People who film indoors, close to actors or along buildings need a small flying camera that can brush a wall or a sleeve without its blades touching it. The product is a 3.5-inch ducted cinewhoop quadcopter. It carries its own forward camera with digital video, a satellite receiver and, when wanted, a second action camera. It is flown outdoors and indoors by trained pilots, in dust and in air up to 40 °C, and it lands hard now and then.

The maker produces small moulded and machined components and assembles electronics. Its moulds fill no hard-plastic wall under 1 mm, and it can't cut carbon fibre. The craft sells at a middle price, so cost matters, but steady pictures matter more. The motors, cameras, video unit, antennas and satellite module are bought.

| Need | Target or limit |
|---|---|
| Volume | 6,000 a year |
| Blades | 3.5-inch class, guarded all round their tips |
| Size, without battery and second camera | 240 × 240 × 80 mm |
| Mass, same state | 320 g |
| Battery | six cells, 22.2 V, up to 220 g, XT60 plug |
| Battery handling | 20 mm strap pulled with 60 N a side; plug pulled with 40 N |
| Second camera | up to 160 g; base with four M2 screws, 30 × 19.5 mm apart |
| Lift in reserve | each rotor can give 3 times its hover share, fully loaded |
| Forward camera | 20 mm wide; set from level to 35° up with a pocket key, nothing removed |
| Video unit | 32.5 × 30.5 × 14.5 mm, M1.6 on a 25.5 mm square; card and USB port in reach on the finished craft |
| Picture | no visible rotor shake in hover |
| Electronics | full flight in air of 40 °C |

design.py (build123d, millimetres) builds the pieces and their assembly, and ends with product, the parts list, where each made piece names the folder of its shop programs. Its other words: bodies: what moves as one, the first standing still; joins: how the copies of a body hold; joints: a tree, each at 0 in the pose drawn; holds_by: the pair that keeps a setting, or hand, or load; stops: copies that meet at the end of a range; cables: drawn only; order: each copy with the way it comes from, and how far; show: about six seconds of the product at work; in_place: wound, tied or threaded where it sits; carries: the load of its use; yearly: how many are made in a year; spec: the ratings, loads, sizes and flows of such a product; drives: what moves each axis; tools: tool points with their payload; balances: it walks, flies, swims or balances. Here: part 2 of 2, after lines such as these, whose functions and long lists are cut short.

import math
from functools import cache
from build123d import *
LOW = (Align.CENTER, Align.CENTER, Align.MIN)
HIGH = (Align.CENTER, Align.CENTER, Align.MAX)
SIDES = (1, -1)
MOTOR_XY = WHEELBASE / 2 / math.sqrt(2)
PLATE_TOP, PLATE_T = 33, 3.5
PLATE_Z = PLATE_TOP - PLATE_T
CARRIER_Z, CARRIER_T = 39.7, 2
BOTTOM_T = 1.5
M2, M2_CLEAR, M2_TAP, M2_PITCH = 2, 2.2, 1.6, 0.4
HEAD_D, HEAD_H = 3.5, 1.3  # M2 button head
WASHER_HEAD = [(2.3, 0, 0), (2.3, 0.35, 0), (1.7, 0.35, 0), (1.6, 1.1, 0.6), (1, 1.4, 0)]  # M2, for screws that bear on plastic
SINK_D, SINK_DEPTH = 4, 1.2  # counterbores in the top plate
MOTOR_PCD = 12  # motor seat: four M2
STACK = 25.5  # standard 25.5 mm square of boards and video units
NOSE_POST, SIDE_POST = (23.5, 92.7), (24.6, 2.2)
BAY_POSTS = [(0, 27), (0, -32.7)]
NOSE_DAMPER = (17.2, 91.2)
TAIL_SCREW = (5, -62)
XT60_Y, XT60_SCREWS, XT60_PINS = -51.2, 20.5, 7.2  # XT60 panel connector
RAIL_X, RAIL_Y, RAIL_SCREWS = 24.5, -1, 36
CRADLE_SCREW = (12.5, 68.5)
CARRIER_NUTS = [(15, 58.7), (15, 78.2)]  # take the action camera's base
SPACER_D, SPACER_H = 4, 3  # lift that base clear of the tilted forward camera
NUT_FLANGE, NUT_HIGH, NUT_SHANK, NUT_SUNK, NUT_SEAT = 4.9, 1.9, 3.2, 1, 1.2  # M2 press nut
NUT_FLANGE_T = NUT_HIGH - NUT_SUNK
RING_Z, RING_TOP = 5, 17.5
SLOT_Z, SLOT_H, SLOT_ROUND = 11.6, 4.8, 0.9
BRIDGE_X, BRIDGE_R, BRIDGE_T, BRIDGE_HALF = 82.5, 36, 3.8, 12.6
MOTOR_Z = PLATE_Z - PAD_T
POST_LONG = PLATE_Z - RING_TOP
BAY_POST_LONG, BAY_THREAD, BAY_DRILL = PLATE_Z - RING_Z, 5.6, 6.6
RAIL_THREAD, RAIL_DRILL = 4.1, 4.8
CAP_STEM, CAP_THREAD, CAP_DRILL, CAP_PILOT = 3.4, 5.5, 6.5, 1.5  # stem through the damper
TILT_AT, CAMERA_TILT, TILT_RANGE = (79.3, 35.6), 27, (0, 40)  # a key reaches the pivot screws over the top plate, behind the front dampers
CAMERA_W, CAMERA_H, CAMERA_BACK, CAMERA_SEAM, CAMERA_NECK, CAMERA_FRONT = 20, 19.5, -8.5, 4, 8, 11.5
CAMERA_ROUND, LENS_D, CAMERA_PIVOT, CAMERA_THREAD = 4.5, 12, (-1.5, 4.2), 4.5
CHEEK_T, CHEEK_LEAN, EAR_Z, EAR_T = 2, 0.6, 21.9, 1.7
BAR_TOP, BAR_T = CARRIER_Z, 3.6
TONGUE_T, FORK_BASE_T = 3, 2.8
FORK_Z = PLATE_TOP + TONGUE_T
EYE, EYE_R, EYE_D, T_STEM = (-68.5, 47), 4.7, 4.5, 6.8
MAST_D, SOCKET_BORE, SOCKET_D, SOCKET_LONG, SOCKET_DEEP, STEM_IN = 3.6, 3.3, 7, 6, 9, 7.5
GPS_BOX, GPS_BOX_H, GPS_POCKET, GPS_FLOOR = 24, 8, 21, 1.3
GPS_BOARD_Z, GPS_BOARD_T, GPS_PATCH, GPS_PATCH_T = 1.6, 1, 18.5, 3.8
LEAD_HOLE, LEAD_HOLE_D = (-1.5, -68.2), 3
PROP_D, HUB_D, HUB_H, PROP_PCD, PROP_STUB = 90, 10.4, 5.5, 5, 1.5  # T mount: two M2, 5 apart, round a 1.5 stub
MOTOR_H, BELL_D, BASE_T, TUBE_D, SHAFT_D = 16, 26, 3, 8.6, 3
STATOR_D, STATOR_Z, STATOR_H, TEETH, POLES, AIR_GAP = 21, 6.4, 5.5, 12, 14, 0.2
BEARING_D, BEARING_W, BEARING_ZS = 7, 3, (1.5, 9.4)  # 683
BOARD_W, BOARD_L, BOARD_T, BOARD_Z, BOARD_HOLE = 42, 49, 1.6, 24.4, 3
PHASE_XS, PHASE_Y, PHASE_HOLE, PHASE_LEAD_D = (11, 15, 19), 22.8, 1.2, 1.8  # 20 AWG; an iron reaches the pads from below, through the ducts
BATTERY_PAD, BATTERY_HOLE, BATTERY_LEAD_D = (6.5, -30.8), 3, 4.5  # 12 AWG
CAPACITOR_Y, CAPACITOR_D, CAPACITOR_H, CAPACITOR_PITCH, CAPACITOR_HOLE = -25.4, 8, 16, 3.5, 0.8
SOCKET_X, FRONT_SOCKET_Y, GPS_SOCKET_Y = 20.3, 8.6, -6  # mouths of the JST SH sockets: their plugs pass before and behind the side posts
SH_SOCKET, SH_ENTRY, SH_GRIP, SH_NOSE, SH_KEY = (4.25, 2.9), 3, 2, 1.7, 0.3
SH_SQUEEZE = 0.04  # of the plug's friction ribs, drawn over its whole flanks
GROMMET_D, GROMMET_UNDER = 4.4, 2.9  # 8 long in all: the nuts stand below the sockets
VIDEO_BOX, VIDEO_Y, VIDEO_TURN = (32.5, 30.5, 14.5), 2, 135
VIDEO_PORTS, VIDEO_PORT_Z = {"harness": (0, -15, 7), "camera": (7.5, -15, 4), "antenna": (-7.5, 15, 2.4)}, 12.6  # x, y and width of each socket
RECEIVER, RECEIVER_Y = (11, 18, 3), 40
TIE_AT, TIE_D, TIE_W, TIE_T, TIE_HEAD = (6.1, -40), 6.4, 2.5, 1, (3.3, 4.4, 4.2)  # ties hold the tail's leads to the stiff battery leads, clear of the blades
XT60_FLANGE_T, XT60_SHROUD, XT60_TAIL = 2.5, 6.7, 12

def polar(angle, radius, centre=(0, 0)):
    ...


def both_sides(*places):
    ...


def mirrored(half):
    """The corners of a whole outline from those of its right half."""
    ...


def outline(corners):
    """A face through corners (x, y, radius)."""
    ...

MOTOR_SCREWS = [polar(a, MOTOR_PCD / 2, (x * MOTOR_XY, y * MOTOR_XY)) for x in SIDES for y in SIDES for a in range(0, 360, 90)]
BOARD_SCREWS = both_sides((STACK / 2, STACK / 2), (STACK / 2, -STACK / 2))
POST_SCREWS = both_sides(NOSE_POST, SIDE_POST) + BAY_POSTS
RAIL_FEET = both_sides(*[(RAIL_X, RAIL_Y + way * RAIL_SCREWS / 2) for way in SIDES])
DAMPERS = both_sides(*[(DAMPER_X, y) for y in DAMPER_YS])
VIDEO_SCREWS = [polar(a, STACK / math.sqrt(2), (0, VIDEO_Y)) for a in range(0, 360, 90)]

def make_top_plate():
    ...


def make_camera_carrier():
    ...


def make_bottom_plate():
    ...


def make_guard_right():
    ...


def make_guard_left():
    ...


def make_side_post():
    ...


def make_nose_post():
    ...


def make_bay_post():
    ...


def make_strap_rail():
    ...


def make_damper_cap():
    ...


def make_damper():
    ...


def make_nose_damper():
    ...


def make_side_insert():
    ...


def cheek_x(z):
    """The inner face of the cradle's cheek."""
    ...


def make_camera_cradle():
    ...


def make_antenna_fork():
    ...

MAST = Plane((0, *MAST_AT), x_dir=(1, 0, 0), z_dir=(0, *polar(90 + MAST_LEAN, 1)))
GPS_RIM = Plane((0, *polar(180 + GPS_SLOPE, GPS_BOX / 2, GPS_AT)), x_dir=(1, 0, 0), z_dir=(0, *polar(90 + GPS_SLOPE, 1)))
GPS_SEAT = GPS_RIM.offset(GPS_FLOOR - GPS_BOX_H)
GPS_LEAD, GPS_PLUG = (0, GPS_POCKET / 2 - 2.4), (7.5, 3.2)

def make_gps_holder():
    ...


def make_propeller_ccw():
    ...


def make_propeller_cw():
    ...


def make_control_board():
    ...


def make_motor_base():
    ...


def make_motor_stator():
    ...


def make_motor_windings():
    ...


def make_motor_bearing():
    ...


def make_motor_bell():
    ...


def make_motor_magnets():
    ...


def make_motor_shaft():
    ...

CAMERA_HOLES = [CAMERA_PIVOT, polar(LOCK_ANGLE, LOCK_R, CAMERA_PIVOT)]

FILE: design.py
def make_camera():
    with BuildPart() as camera:
        with BuildSketch(Plane.XZ.offset(-CAMERA_BACK)):
            RectangleRounded(CAMERA_W, CAMERA_H, CAMERA_ROUND)
        extrude(amount=CAMERA_BACK - CAMERA_SEAM + 0.2)
        fillet(camera.edges().group_by(Axis.Y)[0], 2.5)
        with BuildSketch(Plane.XZ.offset(0.2 - CAMERA_SEAM)):
            RectangleRounded(CAMERA_W - 0.6, CAMERA_H - 0.6, CAMERA_ROUND - 0.3)
        extrude(amount=-0.2)  # seam between body and front
        for y, size in [(CAMERA_SEAM, (CAMERA_W, CAMERA_H, CAMERA_ROUND)), (CAMERA_NECK, (17.6, 16.4, 7)), (CAMERA_FRONT - 1, (18, 16, 7.6))]:
            with BuildSketch(Plane.XZ.offset(-y)):
                RectangleRounded(*size)
        loft(ruled=True)
        with BuildSketch(Plane.YZ):
            add([outline([(y, way * z, r) for y, z, r in [(CAMERA_SEAM + 1, 7, 0), (CAMERA_SEAM + 1, 9.2, 0), (CAMERA_FRONT + 0.8, 9, 0.5), (CAMERA_FRONT + 0.8, 7.6, 0.5), (CAMERA_FRONT - 1, 7, 0)]]) for way in SIDES])
        hoods = extrude(amount=5.5, both=True, mode=Mode.PRIVATE)  # petals that guard the lens
        add(hoods & extrude(outline(mirrored([(6.6, CAMERA_SEAM, 0), (3.2, CAMERA_FRONT + 0.7, 1.5)])), CAMERA_H, both=True, mode=Mode.PRIVATE))
        with Locations(Plane.XZ.offset(1 - CAMERA_FRONT)):
            Cone(7.4, LENS_D / 2, 2, align=LOW, mode=Mode.SUBTRACT)
        for side in SIDES:
            with BuildSketch(Plane.YZ.offset(side * CAMERA_W / 2)):
                with Locations(CAMERA_HOLES):
                    Circle(M2 / 2)
            extrude(amount=-side * CAMERA_THREAD, mode=Mode.SUBTRACT)
    return camera.part


def make_camera_lens():
    with BuildPart() as lens:
        with BuildSketch():
            with BuildLine():
                Polyline((0, CAMERA_FRONT - 1), (0, CAMERA_FRONT - 3), (LENS_D / 2 - 0.5, CAMERA_FRONT - 3))
                TangentArc((0, CAMERA_FRONT - 1), (LENS_D / 2 - 0.5, CAMERA_FRONT - 3), tangent=(1, 0))
            make_face()
        revolve(axis=Axis.Y)
    return lens.part


def make_video_unit():
    long, wide, high = VIDEO_BOX
    with BuildPart() as unit:
        with BuildSketch():
            RectangleRounded(long, wide, 3)
        extrude(amount=high)
        chamfer(unit.edges().filter_by(Plane.XY), 0.5)
        with Locations((0, 0, high)):
            with GridLocations(0, 2.4, 1, 9):
                Box(20, 1.2, 1.2, mode=Mode.SUBTRACT)  # cooling ribs
        with BuildSketch(Plane.YZ.offset(long / 2)):
            with Locations((-2, 11.2)):
                SlotOverall(9, 3.3)  # USB-C
                Rectangle(6.6, 0.7, mode=Mode.SUBTRACT)
            with Locations((0.4, 7.8)):
                Rectangle(11.5, 1.2)  # microSD
        extrude(amount=-5, mode=Mode.SUBTRACT)
        for x, y, socket in VIDEO_PORTS.values():
            with Locations((x, y, VIDEO_PORT_Z)):
                Box(socket, 2, 2.4, mode=Mode.SUBTRACT)
        with GridLocations(STACK, STACK, 2, 2):
            Cylinder(0.8, 7.5, align=LOW, mode=Mode.SUBTRACT)
    return unit.part


def make_video_antenna():
    with BuildPart() as antenna:
        with BuildSketch(Plane.XZ):
            add(outline([(0, -STEM_IN, 0), (MAST_D / 2, -STEM_IN, 0), (MAST_D / 2, 17.5, 0), (2.7, 17.8, 0.3), (2.9, 20.3, 0.6), (8.5, 21, 1), (8.4, 37.6, 0.8), (4, 38.6, 12), (0, 38.6, 0)]))
        revolve(axis=Axis.Z)
        with Locations((0, 0, 33.5)):
            with PolarLocations(8.8, 2, 150):
                Cylinder(1.1, 6, align=LOW, mode=Mode.SUBTRACT)  # flutes in the cap
    return antenna.part


def make_t_antenna():
    with BuildPart() as antenna:
        with BuildSketch(Plane.XZ):
            add(outline(mirrored([(2.2, -T_STEM, 1), (4, -2.8, 3), (8.4, -1.6, 0.5), (8.4, 2.3, 0.5), (3, 3.4, 12)])))
        extrude(amount=1.8, both=True)
        with BuildSketch():
            add(outline(mirrored([(30, 0, 0), (30, 1.6, 1.5), (18.5, 1.6, 0.6), (18.5, 0.7, 0), (13.2, 0.7, 0), (12.4, EYE_D / 2, 0.5), (8, EYE_D / 2, 0), (8, 1, 0)])))
        revolve(axis=Axis.X)
        with Locations(Plane.XZ.offset(-1.8)):
            with Locations((0, -1.3)):
                Cylinder(0.35, 1, mode=Mode.SUBTRACT)  # pin hole in the moulding's face
    return antenna.part


def make_gps_module():
    with BuildPart() as module:
        with Locations((0, -1.5, 0)):
            Box(16, 14, GPS_BOARD_Z, align=LOW)  # shield can
        with BuildSketch(Plane.XY.offset(GPS_BOARD_Z)):
            RectangleRounded(GPS_POCKET - 0.1, GPS_POCKET - 0.1, 0.8)
        extrude(amount=GPS_BOARD_T)
    return module.part


def make_gps_patch():
    with BuildPart() as patch:
        with BuildSketch(Plane.XY.offset(GPS_BOARD_Z + GPS_BOARD_T)):
            RectangleRounded(GPS_PATCH, GPS_PATCH, 1.5)
        extrude(amount=GPS_PATCH_T)
        chamfer(patch.edges().group_by(Axis.Z)[-1], 0.3)
    return patch.part


def make_receiver():
    with BuildPart() as receiver:
        Box(*RECEIVER, align=HIGH)
        fillet(receiver.edges().filter_by(Axis.Y).group_by(Axis.Z)[0], 1.2)
    return receiver.part


def xt60_shape(half_x, half_y):
    """The keyed section of an XT60: square at plus, bevelled at minus."""
    return outline([(half_x, -half_y, 0.5), (half_x, half_y, 0.5), (2.6 - half_x, half_y, 1), (-half_x, half_y - 2.4, 1), (-half_x, 2.4 - half_y, 1), (2.6 - half_x, -half_y, 1)])


def make_battery_socket():
    with BuildPart() as socket:
        extrude(outline(mirrored([(8.2, -6, 0.5), (10.2, -4.1, 0.5), (13.5, -4.1, 1.2), (13.5, 4.1, 1.2), (10.2, 4.1, 0.5), (8.2, 6, 0.5)])), XT60_FLANGE_T)
        with BuildSketch(Plane.XY.offset(-PLATE_T)):
            add(xt60_shape(7.9, 4.2))
        extrude(amount=PLATE_T + XT60_SHROUD)
        with GridLocations(XT60_SCREWS, 0, 2, 1):
            Hole(M2_CLEAR / 2)
        with GridLocations(XT60_PINS, 0, 2, 1):
            Cylinder(2.3, XT60_TAIL + 0.5, align=HIGH)  # sheaths of the solder cups
            with Locations((0, 0, -XT60_TAIL)):
                Cylinder(1.75, XT60_TAIL + XT60_SHROUD, align=LOW, mode=Mode.SUBTRACT)
                Box(3.4, 3, 3.8, align=(Align.CENTER, Align.MIN, Align.MIN), mode=Mode.SUBTRACT)
        with BuildSketch(Plane.XY.offset(XT60_SHROUD)):
            add(xt60_shape(7.1, 3.4))
        extrude(amount=-7.5, mode=Mode.SUBTRACT)
    return socket.part


def make_battery_pin():
    with BuildPart() as pin:
        with BuildSketch(Plane.XZ):
            add(outline([(0, -8, 0), (1.3, -8, 0), (1.3, -XT60_TAIL, 0), (1.75, -XT60_TAIL, 0), (1.75, XT60_SHROUD - 1, 1), (0, XT60_SHROUD - 1, 0)]))
        revolve(axis=Axis.Z)
        with Locations((0, 0, XT60_SHROUD)):
            with PolarLocations(0, 2, 45, 180):
                Box(4, 0.4, 10, mode=Mode.SUBTRACT)  # sprung quarters
    return pin.part


def make_capacitor():
    with BuildPart() as capacitor:
        Cylinder(CAPACITOR_D / 2, CAPACITOR_H, align=HIGH)
        fillet(capacitor.edges().filter_by(GeomType.CIRCLE), 0.6)
        with GridLocations(CAPACITOR_PITCH, 0, 2, 1):
            Cylinder(0.3, BOARD_T + 1, align=LOW)
    return capacitor.part


def sh_socket(ways):
    """A JST SH side-entry socket under the board; its mouth is at x = 0 and looks along +x."""
    deep, high = SH_SOCKET
    with BuildPart() as socket:
        Box(deep, ways + 2, high, align=(Align.MAX, Align.CENTER, Align.MAX))
        with Locations((0, 0, -high / 2)):
            Box(SH_ENTRY, ways + 1, SH_NOSE, align=(Align.MAX, Align.CENTER, Align.CENTER), mode=Mode.SUBTRACT)
        with Locations((0, 0, -(high + SH_NOSE) / 2)):
            Box(SH_ENTRY, ways - 1, SH_KEY, align=(Align.MAX, Align.CENTER, Align.MAX), mode=Mode.SUBTRACT)
    return socket.part


def sh_plug(ways):
    """The keyed plug, as it sits in its socket."""
    high = SH_SOCKET[1]
    with BuildPart() as plug:
        with Locations((0, 0, -high / 2)):
            Box(SH_ENTRY, ways + 1 + SH_SQUEEZE, SH_NOSE, align=(Align.MAX, Align.CENTER, Align.CENTER))
            Box(SH_GRIP, ways + 1, high - 0.1, align=(Align.MIN, Align.CENTER, Align.CENTER))
        with Locations((0, 0, -(high + SH_NOSE) / 2)):
            Box(SH_ENTRY, ways - 1, SH_KEY, align=(Align.MAX, Align.CENTER, Align.MAX))
    return plug.part


def make_signal_socket():
    return sh_socket(4)


def make_signal_plug():
    return sh_plug(4)


def make_video_socket():
    return sh_socket(6)


def make_video_plug():
    return sh_plug(6)


def make_cable_tie():
    with BuildPart() as tie:
        with BuildSketch(Plane.XZ):
            Circle(TIE_D / 2 + TIE_T)
            Circle(TIE_D / 2, mode=Mode.SUBTRACT)
        extrude(amount=TIE_W / 2, both=True)
        with Locations((TIE_D / 2 + TIE_T / 4, 0, 0)):
            Box(*TIE_HEAD, align=(Align.MIN, Align.CENTER, Align.CENTER))
    return tie.part


def make_board_grommet():
    r, neck, top = GROMMET_D / 2, BOARD_HOLE / 2, PLATE_Z - BOARD_Z
    with BuildPart() as grommet:
        with BuildSketch(Plane.XZ):
            Polygon((1, -GROMMET_UNDER), (r - 0.4, -GROMMET_UNDER), (r, 0), (neck, 0), (neck, BOARD_T), (r, BOARD_T), (r, top), (1, top), align=None)
        revolve(axis=Axis.Z)
    return grommet.part


# ======== Fasteners; a screw's origin is under its head
def screw(d, long, head, key):
    with BuildPart() as part:
        with BuildSketch(Plane.XZ):
            add(outline([(0, -long, 0), (0.38 * d, -long, 0), (d / 2, 0.12 * d - long, 0), (d / 2, 0, 0), *head, (0, head[-1][1], 0)]))
        revolve(axis=Axis.Z)
        with BuildSketch(Plane.XY.offset(head[-1][1])):
            RegularPolygon(key / 2, 6, major_radius=False)
        extrude(amount=-0.6 * head[-1][1], mode=Mode.SUBTRACT)
    return part.part


def button_head(d, high):
    return [(d / 2, 0, 0), (d / 2, 0.55 * high, 0.6 * high), (0.29 * d, high, 0)]


def cap_head(d, high):
    return [(d / 2, 0, 0), (d / 2, high - 0.2, 0), (d / 2 - 0.15, high, 0)]


def make_screw_m2x6():
    return screw(M2, 6, button_head(HEAD_D, HEAD_H), 1.5)


def make_screw_m2x7():
    return screw(M2, 7, button_head(HEAD_D, HEAD_H), 1.5)


def make_screw_m2x8():
    return screw(M2, 8, button_head(HEAD_D, HEAD_H), 1.5)


def make_screw_m2x12():
    return screw(M2, 12, button_head(HEAD_D, HEAD_H), 1.5)


def make_screw_m2x16():
    return screw(M2, 16, WASHER_HEAD, 1.5)


def make_washer_screw():
    return screw(M2, 5.5, WASHER_HEAD, 1.5)


def make_cap_screw():
    return screw(M2, 18, cap_head(3.8, 2), 1.5)


def make_video_screw():
    return screw(1.6, 8, cap_head(3, 1.6), 1.5)


def make_nut():
    with BuildPart() as nut:
        with BuildSketch():
            RegularPolygon(2, 6, major_radius=False, rotation=30)
            Circle(M2 / 2, mode=Mode.SUBTRACT)
        extrude(amount=1.6)
    return nut.part


def make_camera_spacer():
    with BuildPart() as spacer:
        Cylinder(SPACER_D / 2, SPACER_H, align=LOW)
        Hole(M2_CLEAR / 2)
    return spacer.part


def make_press_nut():
    with BuildPart() as nut:
        Cylinder(NUT_FLANGE / 2, NUT_FLANGE_T, align=HIGH)
        Cylinder(NUT_SHANK / 2 + 0.02, NUT_SUNK, align=LOW)  # its knurl, 3.5 across, bites into the seat
        Hole(M2 / 2)
    return nut.part


# ======== Places
# Rotors: name, side, end, sense seen from above, angle of a blade as the craft stands
ROTORS = [("front left", -1, 1, "ccw", 155), ("front right", 1, 1, "cw", 14), ("rear right", 1, -1, "ccw", 75), ("rear left", -1, -1, "cw", -33)]
FLIP = Rot(180, 0, 0)
CAMERA = Pos(0, *TILT_AT) * Rot(CAMERA_TILT, 0, 0) * Pos(0, *CAMERA_PIVOT).inverse()
VIDEO = Pos(0, VIDEO_Y, RING_Z) * Rot(0, 0, VIDEO_TURN)
SINK_Z = PLATE_TOP - SINK_DEPTH
BOTTOM_Z = RING_Z - BOTTOM_T
LEAD_Z = BOARD_Z - BATTERY_LEAD_D / 2 - 0.05  # each battery lead lies under the lobe of its own pole
XT60_HOLES = both_sides((XT60_SCREWS / 2, XT60_Y))
SOCKETS = {name: Pos(side * SOCKET_X, y, BOARD_Z) * Rot(0, 0, 90 - 90 * side) for name, side, y in [("receiver", -1, FRONT_SOCKET_Y), ("GPS", 1, GPS_SOCKET_Y), ("video", 1, FRONT_SOCKET_Y)]}


def at(places, z, turn=Rot(0, 0, 0)):
    return [Pos(x, y, z) * turn for x, y in places]


def tilt_screw(side, hole):
    return CAMERA * Pos(side * (cheek_x((CAMERA * Pos(0, *hole)).position.Z) + CHEEK_T), *hole) * Rot(0, side * 90, 0)


def stators(z=0):
    return [Pos(x * MOTOR_XY, y * MOTOR_XY, MOTOR_Z - z) * FLIP for _, x, y, _, _ in ROTORS]


def rotors(z=MOTOR_Z, sense=("cw", "ccw")):
    return [Pos(x * MOTOR_XY, y * MOTOR_XY, z) * Rot(0, 0, angle) for _, x, y, hand, angle in ROTORS if hand in sense]


if __name__ == "__main__":
    guard_right, guard_left, side_insert = make_guard_right(), make_guard_left(), make_side_insert()
    top_plate, camera_carrier, bottom_plate = make_top_plate(), make_camera_carrier(), make_bottom_plate()

    nose_post, side_post, bay_post, strap_rail = make_nose_post(), make_side_post(), make_bay_post(), make_strap_rail()
    damper, damper_cap, nose_damper = make_damper(), make_damper_cap(), make_nose_damper()
    camera_cradle, antenna_fork, gps_holder = make_camera_cradle(), make_antenna_fork(), make_gps_holder()
    propeller_cw, propeller_ccw = make_propeller_cw(), make_propeller_ccw()
    motor_base, motor_stator, motor_windings, motor_bearing = make_motor_base(), make_motor_stator(), make_motor_windings(), make_motor_bearing()
    motor_bell, motor_magnets, motor_shaft = make_motor_bell(), make_motor_magnets(), make_motor_shaft()
    control_board, board_grommet, capacitor, cable_tie = make_control_board(), make_board_grommet(), make_capacitor(), make_cable_tie()
    camera, camera_lens, video_unit, video_antenna = make_camera(), make_camera_lens(), make_video_unit(), make_video_antenna()
    t_antenna, receiver, gps_module, gps_patch = make_t_antenna(), make_receiver(), make_gps_module(), make_gps_patch()
    battery_socket, battery_pin, nut, press_nut = make_battery_socket(), make_battery_pin(), make_nut(), make_press_nut()
    camera_spacer = make_camera_spacer()
    screw_m2x6, screw_m2x7, screw_m2x8, screw_m2x12, screw_m2x16 = make_screw_m2x6(), make_screw_m2x7(), make_screw_m2x8(), make_screw_m2x12(), make_screw_m2x16()
    washer_screw, cap_screw, video_screw = make_washer_screw(), make_cap_screw(), make_video_screw()
    signal_socket, signal_plug, video_socket, video_plug = make_signal_socket(), make_signal_plug(), make_video_socket(), make_video_plug()
    assembly = Compound(children=[
        Pos(0, 0, PLATE_Z) * top_plate,  # Top plate-1
        Pos(0, 0, 0) * guard_right,  # Guard right-1
        Pos(0, 0, 0) * guard_left,  # Guard left-1
        *[Rot(0, 0, turn) * Pos(BRIDGE_X, 0, SLOT_Z) * side_insert for turn in (0, 180)],  # Side insert
        Pos(0, 0, BOTTOM_Z) * bottom_plate,  # Bottom plate-1
        *[place * nose_post for place in at(both_sides(NOSE_POST), RING_TOP)],  # Nose post
        *[place * side_post for place in at(both_sides(SIDE_POST), RING_TOP)],  # Side post
        *[place * bay_post for place in at(BAY_POSTS, RING_Z)],  # Bay post
        *[place * strap_rail for place in at(both_sides((RAIL_X, RAIL_Y)), PLATE_TOP, Rot(0, 0, 90))],  # Strap rail
        Pos(0, 0, CARRIER_Z) * camera_carrier,  # Camera carrier-1
        *[place * press_nut for place in at(both_sides(*CARRIER_NUTS), CARRIER_Z)],  # Press nut
        *[place * camera_spacer for place in at(both_sides(*CARRIER_NUTS), CARRIER_Z + CARRIER_T)],  # Camera spacer
        *[place * press_nut for place in at(both_sides(CRADLE_SCREW), CARRIER_Z + CARRIER_T - NUT_FLANGE_T, FLIP)],  # Cradle nut
        *[place * damper for place in at(DAMPERS, PLATE_TOP)],  # Damper
        *[place * damper_cap for place in at(DAMPERS, PLATE_TOP)],  # Damper cap
        *[place * nose_damper for place in at(both_sides(NOSE_DAMPER), EAR_Z)],  # Nose damper
        Pos(0, 0, 0) * camera_cradle,  # Camera cradle-1
        CAMERA * camera,  # Camera-1
        CAMERA * camera_lens,  # Camera lens-1
        Pos(0, 0, 0) * gps_holder,  # GPS holder-1
        GPS_SEAT.location * gps_module,  # GPS module-1
        GPS_SEAT.location * gps_patch,  # GPS patch-1
        MAST.location * video_antenna,  # Video antenna-1
        Pos(0, 0, 0) * antenna_fork,  # Antenna fork-1
        Pos(0, *EYE) * t_antenna,  # T antenna-1
        Pos(0, XT60_Y, PLATE_TOP) * battery_socket,  # Battery socket-1
        *[place * battery_pin for place in at(both_sides((XT60_PINS / 2, XT60_Y)), PLATE_TOP)],  # Battery pin
        Pos(0, 0, BOARD_Z) * control_board,  # Control board-1
        *[place * board_grommet for place in at(BOARD_SCREWS, BOARD_Z)],  # Board grommet
        Pos(0, CAPACITOR_Y, BOARD_Z) * capacitor,  # Capacitor-1
        *[SOCKETS[name] * signal_socket for name in ("receiver", "GPS")],  # Signal socket
        *[SOCKETS[name] * signal_plug for name in ("receiver", "GPS")],  # Signal plug
        SOCKETS["video"] * video_socket,  # Video socket-1
        SOCKETS["video"] * video_plug,  # Video plug-1
        *[Pos(side * TIE_AT[0], TIE_AT[1], LEAD_Z) * Rot(0, 90 - 90 * side, 0) * cable_tie for side in SIDES],  # Cable tie
        Pos(0, RECEIVER_Y, PLATE_Z) * receiver,  # Receiver-1
        VIDEO * video_unit,  # Video unit-1
        *[place * motor_base for place in stators()],  # Motor base
        *[place * motor_stator for place in stators()],  # Motor stator
        *[place * motor_windings for place in stators()],  # Motor windings
        *[place * motor_bearing for z in BEARING_ZS for place in stators(z)],  # Motor bearing
        *[place * FLIP * motor_bell for place in rotors()],  # Motor bell
        *[place * FLIP * motor_magnets for place in rotors()],  # Motor magnets
        *[place * FLIP * motor_shaft for place in rotors()],  # Motor shaft
        *[place * propeller_ccw for place in rotors(MOTOR_Z - MOTOR_H, ["ccw"])],  # Propeller ccw
        *[place * propeller_cw for place in rotors(MOTOR_Z - MOTOR_H, ["cw"])],  # Propeller cw
        *[place * Pos(side * PROP_PCD / 2, 0) * FLIP * screw_m2x8 for place in rotors(MOTOR_Z - MOTOR_H - HUB_H) for side in SIDES],  # Screw M2x8
        *[place * screw_m2x8 for place in at(XT60_HOLES, PLATE_TOP + XT60_FLANGE_T) + at(DAMPERS, PLATE_Z, FLIP)],  # Screw M2x8
        *[place * screw_m2x7 for place in at(MOTOR_SCREWS, SINK_Z) + at(RAIL_FEET, PLATE_Z, FLIP)],  # Screw M2x7
        *[place * screw_m2x6 for place in at(POST_SCREWS, SINK_Z) + at(BAY_POSTS, BOTTOM_Z, FLIP)],  # Screw M2x6
        *[place * screw_m2x12 for place in at(BOARD_SCREWS, SINK_Z) + at(both_sides(TAIL_SCREW), FORK_Z + FORK_BASE_T)],  # Screw M2x12
        *[place * screw_m2x16 for place in at(both_sides(NOSE_POST), RING_Z, FLIP)],  # Screw M2x16
        *[place * cap_screw for place in at(both_sides(SIDE_POST), BOTTOM_Z, FLIP)],  # Cap screw
        *[place * video_screw for place in at(VIDEO_SCREWS, BOTTOM_Z, FLIP)],  # Video screw
        *[tilt_screw(side, hole) * washer_screw for hole in CAMERA_HOLES for side in SIDES],  # Washer screw
        *[place * washer_screw for place in at(both_sides(CRADLE_SCREW), BAR_TOP - BAR_T, FLIP)],  # Washer screw
        *[place * nut for place in at(BOARD_SCREWS, BOARD_Z - GROMMET_UNDER, FLIP) + at(XT60_HOLES + both_sides(TAIL_SCREW), PLATE_Z, FLIP)],  # Nut
    ])


# ======== Product
def copies(name, *numbers):
    return [f"{name}-{n}" for n in numbers]


def first(name, count, start=1):
    return copies(name, *range(start, start + count))


def thread(d, pitch, a, b, male=False):
    return {"male": male, "d": d, "pitch": pitch, "from": list(a), "to": list(b)}


def made(name, material, finish, *threads):
    return {name: {"folder": name.lower().replace(" ", "_"), "material": material, "finish": finish, **({"threads": list(threads)} if threads else {})}}


def bought(name, unit, material, finish, grams, *threads):
    return {name: {"bought": unit, "material": material, "finish": finish, "grams": grams, **({"threads": list(threads)} if threads else {})}}


def m2_screw(name, head, long, grams):
    return bought(name, f"{head} socket screw M2x{long}, class 10.9, with nylon thread lock patch", "steel", "nickel", grams, thread(M2, M2_PITCH, (0, 0, 0), (0, 0, -long), True))


def put(names, way=None, travel=30):
    return {"put": names, **({"from": list(way), "travel": travel} if way else {})}


def cable(d, colour, *points):
    """points: (place, direction) on the frame, or (place, direction, body)."""
    return {"d": d, "finish": f"{colour} rubber", "through": [[p[2] if len(p) > 2 else "frame", list(p[0]), list(p[1])] for p in points]}


def ribbon(colours, *points):
    """Wires side by side at the 1 mm pitch of a JST SH plug."""
    shifts = [k - (len(colours) - 1) / 2 for k in range(len(colours))]
    return [cable(0.8, colour, *[(Vector(place) + Vector(way).cross(Vector(UP)).normalized() * shift, way) for place, way in points]) for colour, shift in zip(colours, shifts)]


def phase_lead(x, y, k):
    """One of three leads from a motor's windings, along its arm and down to a pad on the board's underside."""
    def on_arm(along, z):
        px, py = polar(135, (PHASE_LEAD_D + 0.1) * (1 - k), polar(225, along, (MOTOR_XY, MOTOR_XY)))
        return (x * px, y * py, z), (-x, -y, 0)
    under_arm, under_board = PLATE_Z - PHASE_LEAD_D / 2 - 0.1, BOARD_Z - PHASE_LEAD_D / 2 - 0.05
    return cable(PHASE_LEAD_D, "black", on_arm(6.2, MOTOR_Z - 2.2), on_arm(11, MOTOR_Z - 1.8), on_arm(20, under_arm),
                 ((x * (PHASE_XS[k] + 3.2), y * (PHASE_Y + 3.6), under_board), (-x, -y * (0.8 + 0.1 * k), -0.1)), ((x * PHASE_XS[k], y * PHASE_Y, under_board), (-x, -1.3 * y, 0)))


def in_tie(side, out, up=0, way=1):
    """A cable's place in the right or left tie, from the tie's middle."""
    return (side * (TIE_AT[0] + out), TIE_AT[1], LEAD_Z + up), (0, way, 0)


def battery_lead(side, colour):
    return cable(BATTERY_LEAD_D, colour, ((side * XT60_PINS / 2, XT60_Y + 1.8, LEAD_Z), (side * 0.2, 1, 0)), in_tie(side, -0.9), ((side * BATTERY_PAD[0], BATTERY_PAD[1], LEAD_Z), (side * 0.2, 1, 0)))


def on(place, point, way):
    """A cable's point and heading, from a piece's own coordinates."""
    return (place * Pos(point)).position, (place * Pos(way)).position - place.position


def from_plug(name):
    return on(SOCKETS[name], (SH_GRIP, 0, -SH_SOCKET[1] / 2), (1, 0, 0))


def video_port(name):
    x, y, _ = VIDEO_PORTS[name]
    inward = Vector(0, -y).normalized()
    return on(VIDEO, Vector(x, y, VIDEO_PORT_Z) + inward, inward + Vector(0, 0, -0.15))


UP, DOWN, FORWARD, AFT = (0, 0, 1), (0, 0, -1), (0, 1, 0), (0, -1, 0)
SOCKET_Z, UNDER_BOARD, OVER_RINGS = BOARD_Z - SH_SOCKET[1] / 2, BOARD_Z - 4, RING_TOP + 1.4
CARBON = "phenolic laminate"
ALLOY = "aluminium 7075-T6"
MOTOR = "brushless outrunner motor 2105.5, 2650 KV, 25.2 V 22 A, shaft 1.5"
CAMERA_UNIT, GPS_UNIT, XT60 = "digital FPV camera 4K, 20 mm wide", "GPS module M10 5 V with ceramic patch", "XT60 male panel connector 60 A"
TORQUE_PER_AMP, RATED_AMPS, PEAK_AMPS, LOADED_RPM = 0.0036, 12, 22, 35000  # currents and loaded speed are estimates for this size
PEAK_THRUST = 9  # newtons a rotor at peak current and some 40,000 rpm; 5 at rated current, and 1.6 to hover with battery and action camera
NUT_THREAD = thread(M2, M2_PITCH, (0, 0, -NUT_FLANGE_T), (0, 0, NUT_SUNK))
PROPELLERS = ["Propeller ccw-1", "Propeller cw-1", "Propeller ccw-2", "Propeller cw-2"]
SH_SOCKETS = [*first("Signal socket", 2), "Video socket-1"]
MOTOR_PARTS = [[f"Motor {part}-{n}" for part in ("base", "stator", "windings", "bearing", "bell", "magnets", "shaft")] + [f"Motor bearing-{n + 4}"] for n in (1, 2, 3, 4)]

product = {
    "name": "3.5-inch ducted cinewhoop quadcopter",
    "yearly": 6000,
    "pieces": {
        **made("Top plate", CARBON, "#2b2b2d plastic"),
        **made("Camera carrier", CARBON, "#2b2b2d plastic"),
        **made("Bottom plate", CARBON, "#2b2b2d plastic"),
        **made("Guard right", "PC", "#1e1e20 plastic"),
        **made("Guard left", "PC", "#1e1e20 plastic"),
        **made("Side insert", "silicone", "#ee2a24 plastic"),
        **made("Nose post", ALLOY, "black anodised", thread(M2, M2_PITCH, (0, 0, 0), (0, 0, POST_LONG))),
        **made("Side post", ALLOY, "black anodised", thread(M2, M2_PITCH, (0, 0, 0), (0, 0, POST_LONG))),
        **made("Bay post", ALLOY, "black anodised", *[thread(M2, M2_PITCH, (0, 0, z), (0, 0, z + BAY_THREAD)) for z in (0, BAY_POST_LONG - BAY_THREAD)]),
        **made("Strap rail", ALLOY, "black anodised", *[thread(M2, M2_PITCH, (way * RAIL_SCREWS / 2, 0, 0), (way * RAIL_SCREWS / 2, 0, RAIL_THREAD)) for way in SIDES]),
        **made("Damper cap", ALLOY, "aluminium", thread(M2, M2_PITCH, (0, 0, 0), (0, 0, CAP_THREAD))),
        **made("Damper", "silicone rubber", "black rubber"),
        **made("Nose damper", "silicone rubber", "black rubber"),
        **made("Camera cradle", "PA6", "#1e1e20 plastic"),
        **made("Antenna fork", "TPU", "#1e1e20 plastic"),
        **made("GPS holder", "TPU", "#1e1e20 plastic"),
        **made("Propeller ccw", "PC", "clear"),
        **made("Propeller cw", "PC", "clear"),
        **made("Control board", "FR4", "black plastic"),
        **bought("Motor base", MOTOR, "aluminium 7075", "black anodised", 1.5, *[thread(M2, M2_PITCH, (*polar(a, MOTOR_PCD / 2), 0), (*polar(a, MOTOR_PCD / 2), BASE_T)) for a in range(0, 360, 90)]),
        **bought("Motor stator", MOTOR, "silicon steel", "#5b6138 paint", 5),
        **bought("Motor windings", MOTOR, "copper", "copper", 4),
        **bought("Motor bearing", MOTOR, "steel", "steel", 0.4),
        **bought("Motor bell", MOTOR, "aluminium 7075", "black anodised", 2, *[thread(M2, M2_PITCH, (way * PROP_PCD / 2, 0, MOTOR_H), (way * PROP_PCD / 2, 0, MOTOR_H - 3)) for way in SIDES]),
        **bought("Motor magnets", MOTOR, "steel and neodymium magnets", "nickel", 5.5),
        **bought("Motor shaft", MOTOR, "steel", "steel", 0.8),
        **bought("Camera", CAMERA_UNIT, "aluminium", "#242426 paint", 7.8, *[thread(M2, M2_PITCH, (side * CAMERA_W / 2, *hole), (side * (CAMERA_W / 2 - CAMERA_THREAD), *hole)) for side in SIDES for hole in CAMERA_HOLES]),
        **bought("Camera lens", CAMERA_UNIT, "glass", "#10141f plastic", 0.5),
        **bought("Video unit", "digital video transmitter 7.4 to 26.4 V 10 W", "aluminium", "#2e2e30 paint", 28,
                 *[thread(1.6, 0.35, (x * STACK / 2, y * STACK / 2, 0), (x * STACK / 2, y * STACK / 2, 7.5)) for x in SIDES for y in SIDES]),
        **bought("Video antenna", "video antenna 2.4 and 5.8 GHz", "plastic", "#303032 plastic", 3),
        **bought("T antenna", "receiver T antenna", "plastic", "black plastic", 1.5),
        **bought("Receiver", "radio control receiver 5 V, sleeved", "FR4", "dark grey plastic", 0.8),
        **bought("GPS module", GPS_UNIT, "FR4", "#8a6a48 plastic", 2),
        **bought("GPS patch", GPS_UNIT, "ceramic", "#141414 plastic", 5),
        **bought("Battery socket", XT60, "PA6", "black plastic", 2.5),
        **bought("Battery pin", XT60, "brass", "gold", 1.2),
        **bought("Capacitor", "polymer capacitor 470 uF 35 V, 16 mOhm, 4 A ripple, 8 x 16", "aluminium", "aluminium", 1.3),
        **bought("Signal socket", "JST SH socket SM04B-SRSS-TB", "PA6", "#e8e2d0 plastic", 0.1),
        **bought("Signal plug", "JST SH plug SHR-04V-S", "PA6", "white plastic", 0.05),
        **bought("Video socket", "JST SH socket SM06B-SRSS-TB", "PA6", "#e8e2d0 plastic", 0.13),
        **bought("Video plug", "JST SH plug SHR-06V-S", "PA6", "white plastic", 0.07),
        **bought("Cable tie", "cable tie 2.5 x 60, cut off", "PA6", "black plastic", 0.1),
        **bought("Board grommet", "silicone grommet M2 x 8 for a 3 mm hole", "silicone", "black rubber", 0.07),
        **bought("Press nut", "knurled press nut M2, 4.9 x 1.9", "brass", "brass", 0.16, NUT_THREAD),
        **bought("Cradle nut", "knurled press nut M2, 4.9 x 1.9, blackened", "brass", "#2b2b2d paint", 0.16, NUT_THREAD),
        **bought("Camera spacer", "round spacer for M2, 4 x 3", "aluminium", "black anodised", 0.07),
        **m2_screw("Screw M2x6", "button head", 6, 0.2),
        **m2_screw("Screw M2x7", "button head", 7, 0.22),
        **m2_screw("Screw M2x8", "button head", 8, 0.24),
        **m2_screw("Screw M2x12", "button head", 12, 0.32),
        **m2_screw("Screw M2x16", "washer head", 16, 0.43),
        **m2_screw("Washer screw", "washer head", 5.5, 0.22),
        # The two standard screws carry the same nylon patch (a liquid locker would craze the polycarbonate)
        "Cap screw": {"bought": "ISO4762 M2x18"},
        "Video screw": {"bought": "ISO4762 M1.6x8"},
        "Nut": {"bought": "ISO4032 M2"},
    },
    "bodies": {
        "frame": ["Top plate-1"],
        **{f"{rotor[0]} rotor": [*MOTOR_PARTS[k][4:7], PROPELLERS[k], *first("Screw M2x8", 2, 2 * k + 1)] for k, rotor in enumerate(ROTORS)},
        "camera": ["Camera-1", "Camera lens-1", *first("Washer screw", 4)],
    },
    "joins": [
        ["Side insert-1", "Guard right-1", "snap"], ["Side insert-2", "Guard left-1", "snap"],
        *[[name, "Camera carrier-1", "press"] for name in first("Press nut", 4) + first("Cradle nut", 2)],
        *[[name, "Camera carrier-1", "snap"] for name in first("Damper", 4)],
        *[[name, other, "snap"] for name in first("Nose damper", 2) for other in ("Top plate-1", "Camera cradle-1")],
        *[[name, "Control board-1", "snap"] for name in first("Board grommet", 4)],
        ["Capacitor-1", "Control board-1", "solder"],  # and steadied by a bead of silicone round its foot
        *[[socket, "Control board-1", "solder"] for socket in SH_SOCKETS],
        *[[socket.replace("socket", "plug"), socket, "press"] for socket in SH_SOCKETS],
        ["Receiver-1", "Top plate-1", "glue"],  # double-sided tape
        *[[name, "Camera carrier-1", "glue"] for name in first("Camera spacer", 4)],  # the action camera's screws then clamp them
        ["GPS module-1", "GPS holder-1", "snap"],
        ["Video antenna-1", "GPS holder-1", "press"],
        ["T antenna-1", "Antenna fork-1", "snap"],  # shut in between the two eyes
    ],
    "joints": [
        *[{"name": name, "type": "hinge", "on": "frame", "moves": f"{name} rotor", "at": [x * MOTOR_XY, y * MOTOR_XY, MOTOR_Z - STATOR_Z], "axis": UP} for name, x, y, _, _ in ROTORS],
        {"name": "camera tilt", "type": "hinge", "on": "frame", "moves": "camera", "at": [0, *TILT_AT], "axis": [1, 0, 0],
         "range": [end - CAMERA_TILT for end in TILT_RANGE], "holds_by": ["Washer screw-1", "Camera cradle-1"]},  # set by hand with the four screws eased, then locked by them
    ],
    "stops": [{"joint": "camera tilt", "at": end - CAMERA_TILT, "between": ["Washer screw-3", "Camera cradle-1"]} for end in TILT_RANGE],
    "drives": [{"joint": rotor[0], "by": [f"Motor stator-{n}", f"Motor magnets-{n}"], "rated": round(TORQUE_PER_AMP * RATED_AMPS, 3), "peak": round(TORQUE_PER_AMP * PEAK_AMPS, 3),
                "speed": 6 * LOADED_RPM, "brake": False} for n, rotor in enumerate(ROTORS, 1)],
    "tools": [{"on": "Camera carrier-1", "at": [0, CRADLE_SCREW[1], CARRIER_Z + CARRIER_T], "payload_kg": 0.16}],  # an action camera
    "balances": True,
    # Rails. Battery, 6S, 22.2 V: 48 A rated, 88 A in bursts of seconds, through the XT60 and two 12 AWG leads to the board, its capacitor and its surge clamp.
    #   The clamp holds the rail under 34 V; the transistors bear 40 V, the converters 36, the capacitor and the gate regulator 35.
    #   As on all such craft, unplugging is the only switch and the motors have no fuse. The processor reads voltage and current (a shunt in the minus lead),
    #   counts the charge used, and eases the throttle at 88 A, then to 48 A after a few seconds. The pack is not fitted.
    #   12 V 20 mA from a linear regulator: gate drivers. 12 V 0.85 A from a step-down converter: video unit.
    #   5 V 0.6 A from another, or from USB: receiver, GPS and the 3.3 V regulator (0.2 A: processors, gyro, log, current amplifier).
    #   An ESD array behind the USB-C socket guards its data lines and its 5 V.
    # Motors 1 to 4: each on its own bridge of six transistors, by three soldered 20 AWG leads; commutated by back-EMF, braked by the bridge, cut by the radio's arming switch.
    # Video unit: 12 V through a 1.5 A fuse, and serial port 1, which carries the overlay, by its harness. Camera and video antenna: by their coaxial leads to the video unit.
    # Receiver: 5 V and serial port 4, by four wires; T antenna by its coaxial lead. GPS: 5 V and serial port 3, by its four-core lead. The gyro is on the board.
    "cables": [
        *[phase_lead(x, y, k) for _, x, y, _, _ in ROTORS for k in range(3)],
        battery_lead(1, "red"),
        battery_lead(-1, "black"),
        cable(1.6, "black", from_plug("video"), ((28, 14.2, 21.4), (0, 1, -0.2)), ((21, 19.6, OVER_RINGS + 0.4), (-1, 0, -0.15)), video_port("harness")),
        cable(1.8, "black", (*on(CAMERA, (0, CAMERA_BACK, 0), AFT), "camera"), ((2, 55, 23), (0.3, -1, -0.15)), ((10.4, 25 + VIDEO_Y, OVER_RINGS), AFT), video_port("camera")),
        cable(1.2, "black", on(MAST.location, (0, 0, -STEM_IN), DOWN), ((-2.5, -62, 22.8), (-0.5, 1, -0.4)), ((-7.3, XT60_Y, LEAD_Z - 0.8), FORWARD), in_tie(-1, 2.1, -0.7),
              ((-10, -25 + VIDEO_Y, OVER_RINGS), (0, 1, -0.1)), video_port("antenna")),
        cable(1.8, "black", from_plug("GPS"), ((28, -12, SOCKET_Z - 0.8), AFT), ((16, -26, UNDER_BOARD), (-0.9, -1, 0)), in_tie(1, 2.27, way=-1), ((7.7, XT60_Y - 2, LEAD_Z), (-0.1, -1, 0)), ((0.8, -72.3, 19.4), (-0.3, -1, 0)),
              on(GPS_SEAT.location, (*GPS_LEAD, -GPS_FLOOR - 0.5), UP), on(GPS_SEAT.location, (*GPS_LEAD, GPS_BOARD_Z), UP)),
        *ribbon(("red", "black", "black", "black"), from_plug("receiver"), ((-26.5, 14, SOCKET_Z - 0.8), FORWARD), ((-18, 29, UNDER_BOARD + 0.5), (0.8, 1, 0.1)), ((-RECEIVER[0] / 2, RECEIVER_Y - 4, PLATE_Z - 1.4), (1, 0, 0))),
        cable(1.1, "black", ((0, EYE[0], EYE[1] - T_STEM), (-0.25, 0.05, -1)), ((*LEAD_HOLE, PLATE_TOP + 1.2), (-0.25, 0, -1)), ((-5.8, -62.5, 25), (-0.4, 1, -0.3)), ((-7.6, XT60_Y, LEAD_Z + 0.8), FORWARD),
              in_tie(-1, 2.1, 0.7), ((-10.4, -27, UNDER_BOARD + 0.4), (0, 1, -0.1)), ((-6.5, -12, UNDER_BOARD), (0.1, 1, 0)), ((-6.5, 20.5, UNDER_BOARD), FORWARD), ((-3.8, RECEIVER_Y - RECEIVER[1] / 2, PLATE_Z - 1.5), (0, 1, 0.3))),
    ],
    "order": [
        put(["Top plate-1"]),
        put(first("Nose post", 2) + first("Side post", 2) + first("Bay post", 2), DOWN), put(first("Screw M2x6", 6), UP),
        put(first("Strap rail", 2), UP), put(first("Screw M2x7", 4, 17), DOWN),
        put(["Battery socket-1", *first("Battery pin", 2)], UP), put(first("Screw M2x8", 2, 9), UP), put(first("Nut", 2, 5), DOWN),
        {"group": "tail", "steps": [put(["GPS holder-1"]), put(["GPS module-1", "GPS patch-1"], GPS_RIM.z_dir), put(["Video antenna-1"], MAST.z_dir)]},
        put(["@tail"], UP),
        {"group": "fork", "steps": [put(["Antenna fork-1"]), put(["T antenna-1"], UP)]},  # its supple arms are threaded through the eyes
        put(["@fork"], UP), put(first("Screw M2x12", 2, 5), UP), put(first("Nut", 2, 7), DOWN),
        {"group": "gimbal", "steps": [
            put(["Camera carrier-1"]), put(first("Press nut", 4), DOWN), put(first("Cradle nut", 2), UP), put(first("Camera spacer", 4), UP), put(["Camera cradle-1"], DOWN), put(first("Washer screw", 2, 5), DOWN),
            put(["Camera-1", "Camera lens-1"], FORWARD), put(copies("Washer screw", 1, 3), (1, 0, 0)), put(copies("Washer screw", 2, 4), (-1, 0, 0)),
            put(first("Damper", 4), DOWN), put(first("Damper cap", 4), UP)]},
        put(first("Nose damper", 2), DOWN),
        put(["@gimbal"], FORWARD, 60),  # the nose dampers' lower lips are then pulled through the cradle's ears
        put(first("Screw M2x8", 4, 11), DOWN),
        put(["Receiver-1"], DOWN),
        {"group": "board", "steps": [put(["Control board-1"]), put([*SH_SOCKETS, "Capacitor-1"], DOWN), put(first("Board grommet", 4), UP)]},
        put(["@board"], DOWN), put(first("Screw M2x12", 4), UP), put(first("Nut", 4), DOWN),
        put(["Signal plug-1"], (-1, 0, 0), 10), put(["Signal plug-2"], (1, 0, 0), 10),
        {"put": first("Cable tie", 2), "in_place": "tied"},  # after the battery leads are soldered, from below
        put(["Guard right-1", "Guard left-1"], DOWN, 40), put(first("Screw M2x16", 2), DOWN),  # the posts' screws in the guard take 0.05 N m, the motors' 0.1
        put(["Side insert-1"], (1, 0, 0)), put(["Side insert-2"], (-1, 0, 0)),
        *[put(parts, DOWN) for parts in MOTOR_PARTS], put(first("Screw M2x7", 16), UP),  # each motor's leads are then soldered from below, through its duct
        {"group": "floor", "steps": [put(["Bottom plate-1"]), put(["Video unit-1"], UP), put(first("Video screw", 4), DOWN)]},
        put(["@floor"], DOWN), put(first("Cap screw", 2) + first("Screw M2x6", 2, 7), DOWN), put(["Video plug-1"], (1, 0, 0), 10),
        put(PROPELLERS, DOWN), put(first("Screw M2x8", 8), DOWN),
    ],
    "show": [
        {"move": {"camera tilt": -20}, "seconds": 0.8},
        {"move": {"camera tilt": 8}, "seconds": 0.8},
        {"move": {name: 720 if hand == "ccw" else -720 for name, _, _, hand, _ in ROTORS}, "seconds": 1.6},
        {"move": {name: 3600 if hand == "ccw" else -3600 for name, _, _, hand, _ in ROTORS}, "seconds": 3, "steady": True},
    ],
    "carries": [{"on": ["Top plate-1"], "newtons": 2.2}, {"on": ["Camera carrier-1"], "newtons": 1.6}],  # battery, action camera
    "spec": {"grams": 286.1, "volts": 22.2, "loads": [
        *[{"on": name, "newtons": PEAK_THRUST, "way": UP} for name in first("Motor base", 4)],
        *[{"on": name, "newtons": 60, "way": UP} for name in first("Strap rail", 2)],  # straps drawn tight by hand
        {"on": "Battery socket-1", "newtons": 40, "way": UP},  # pulling the plug
    ]},
}
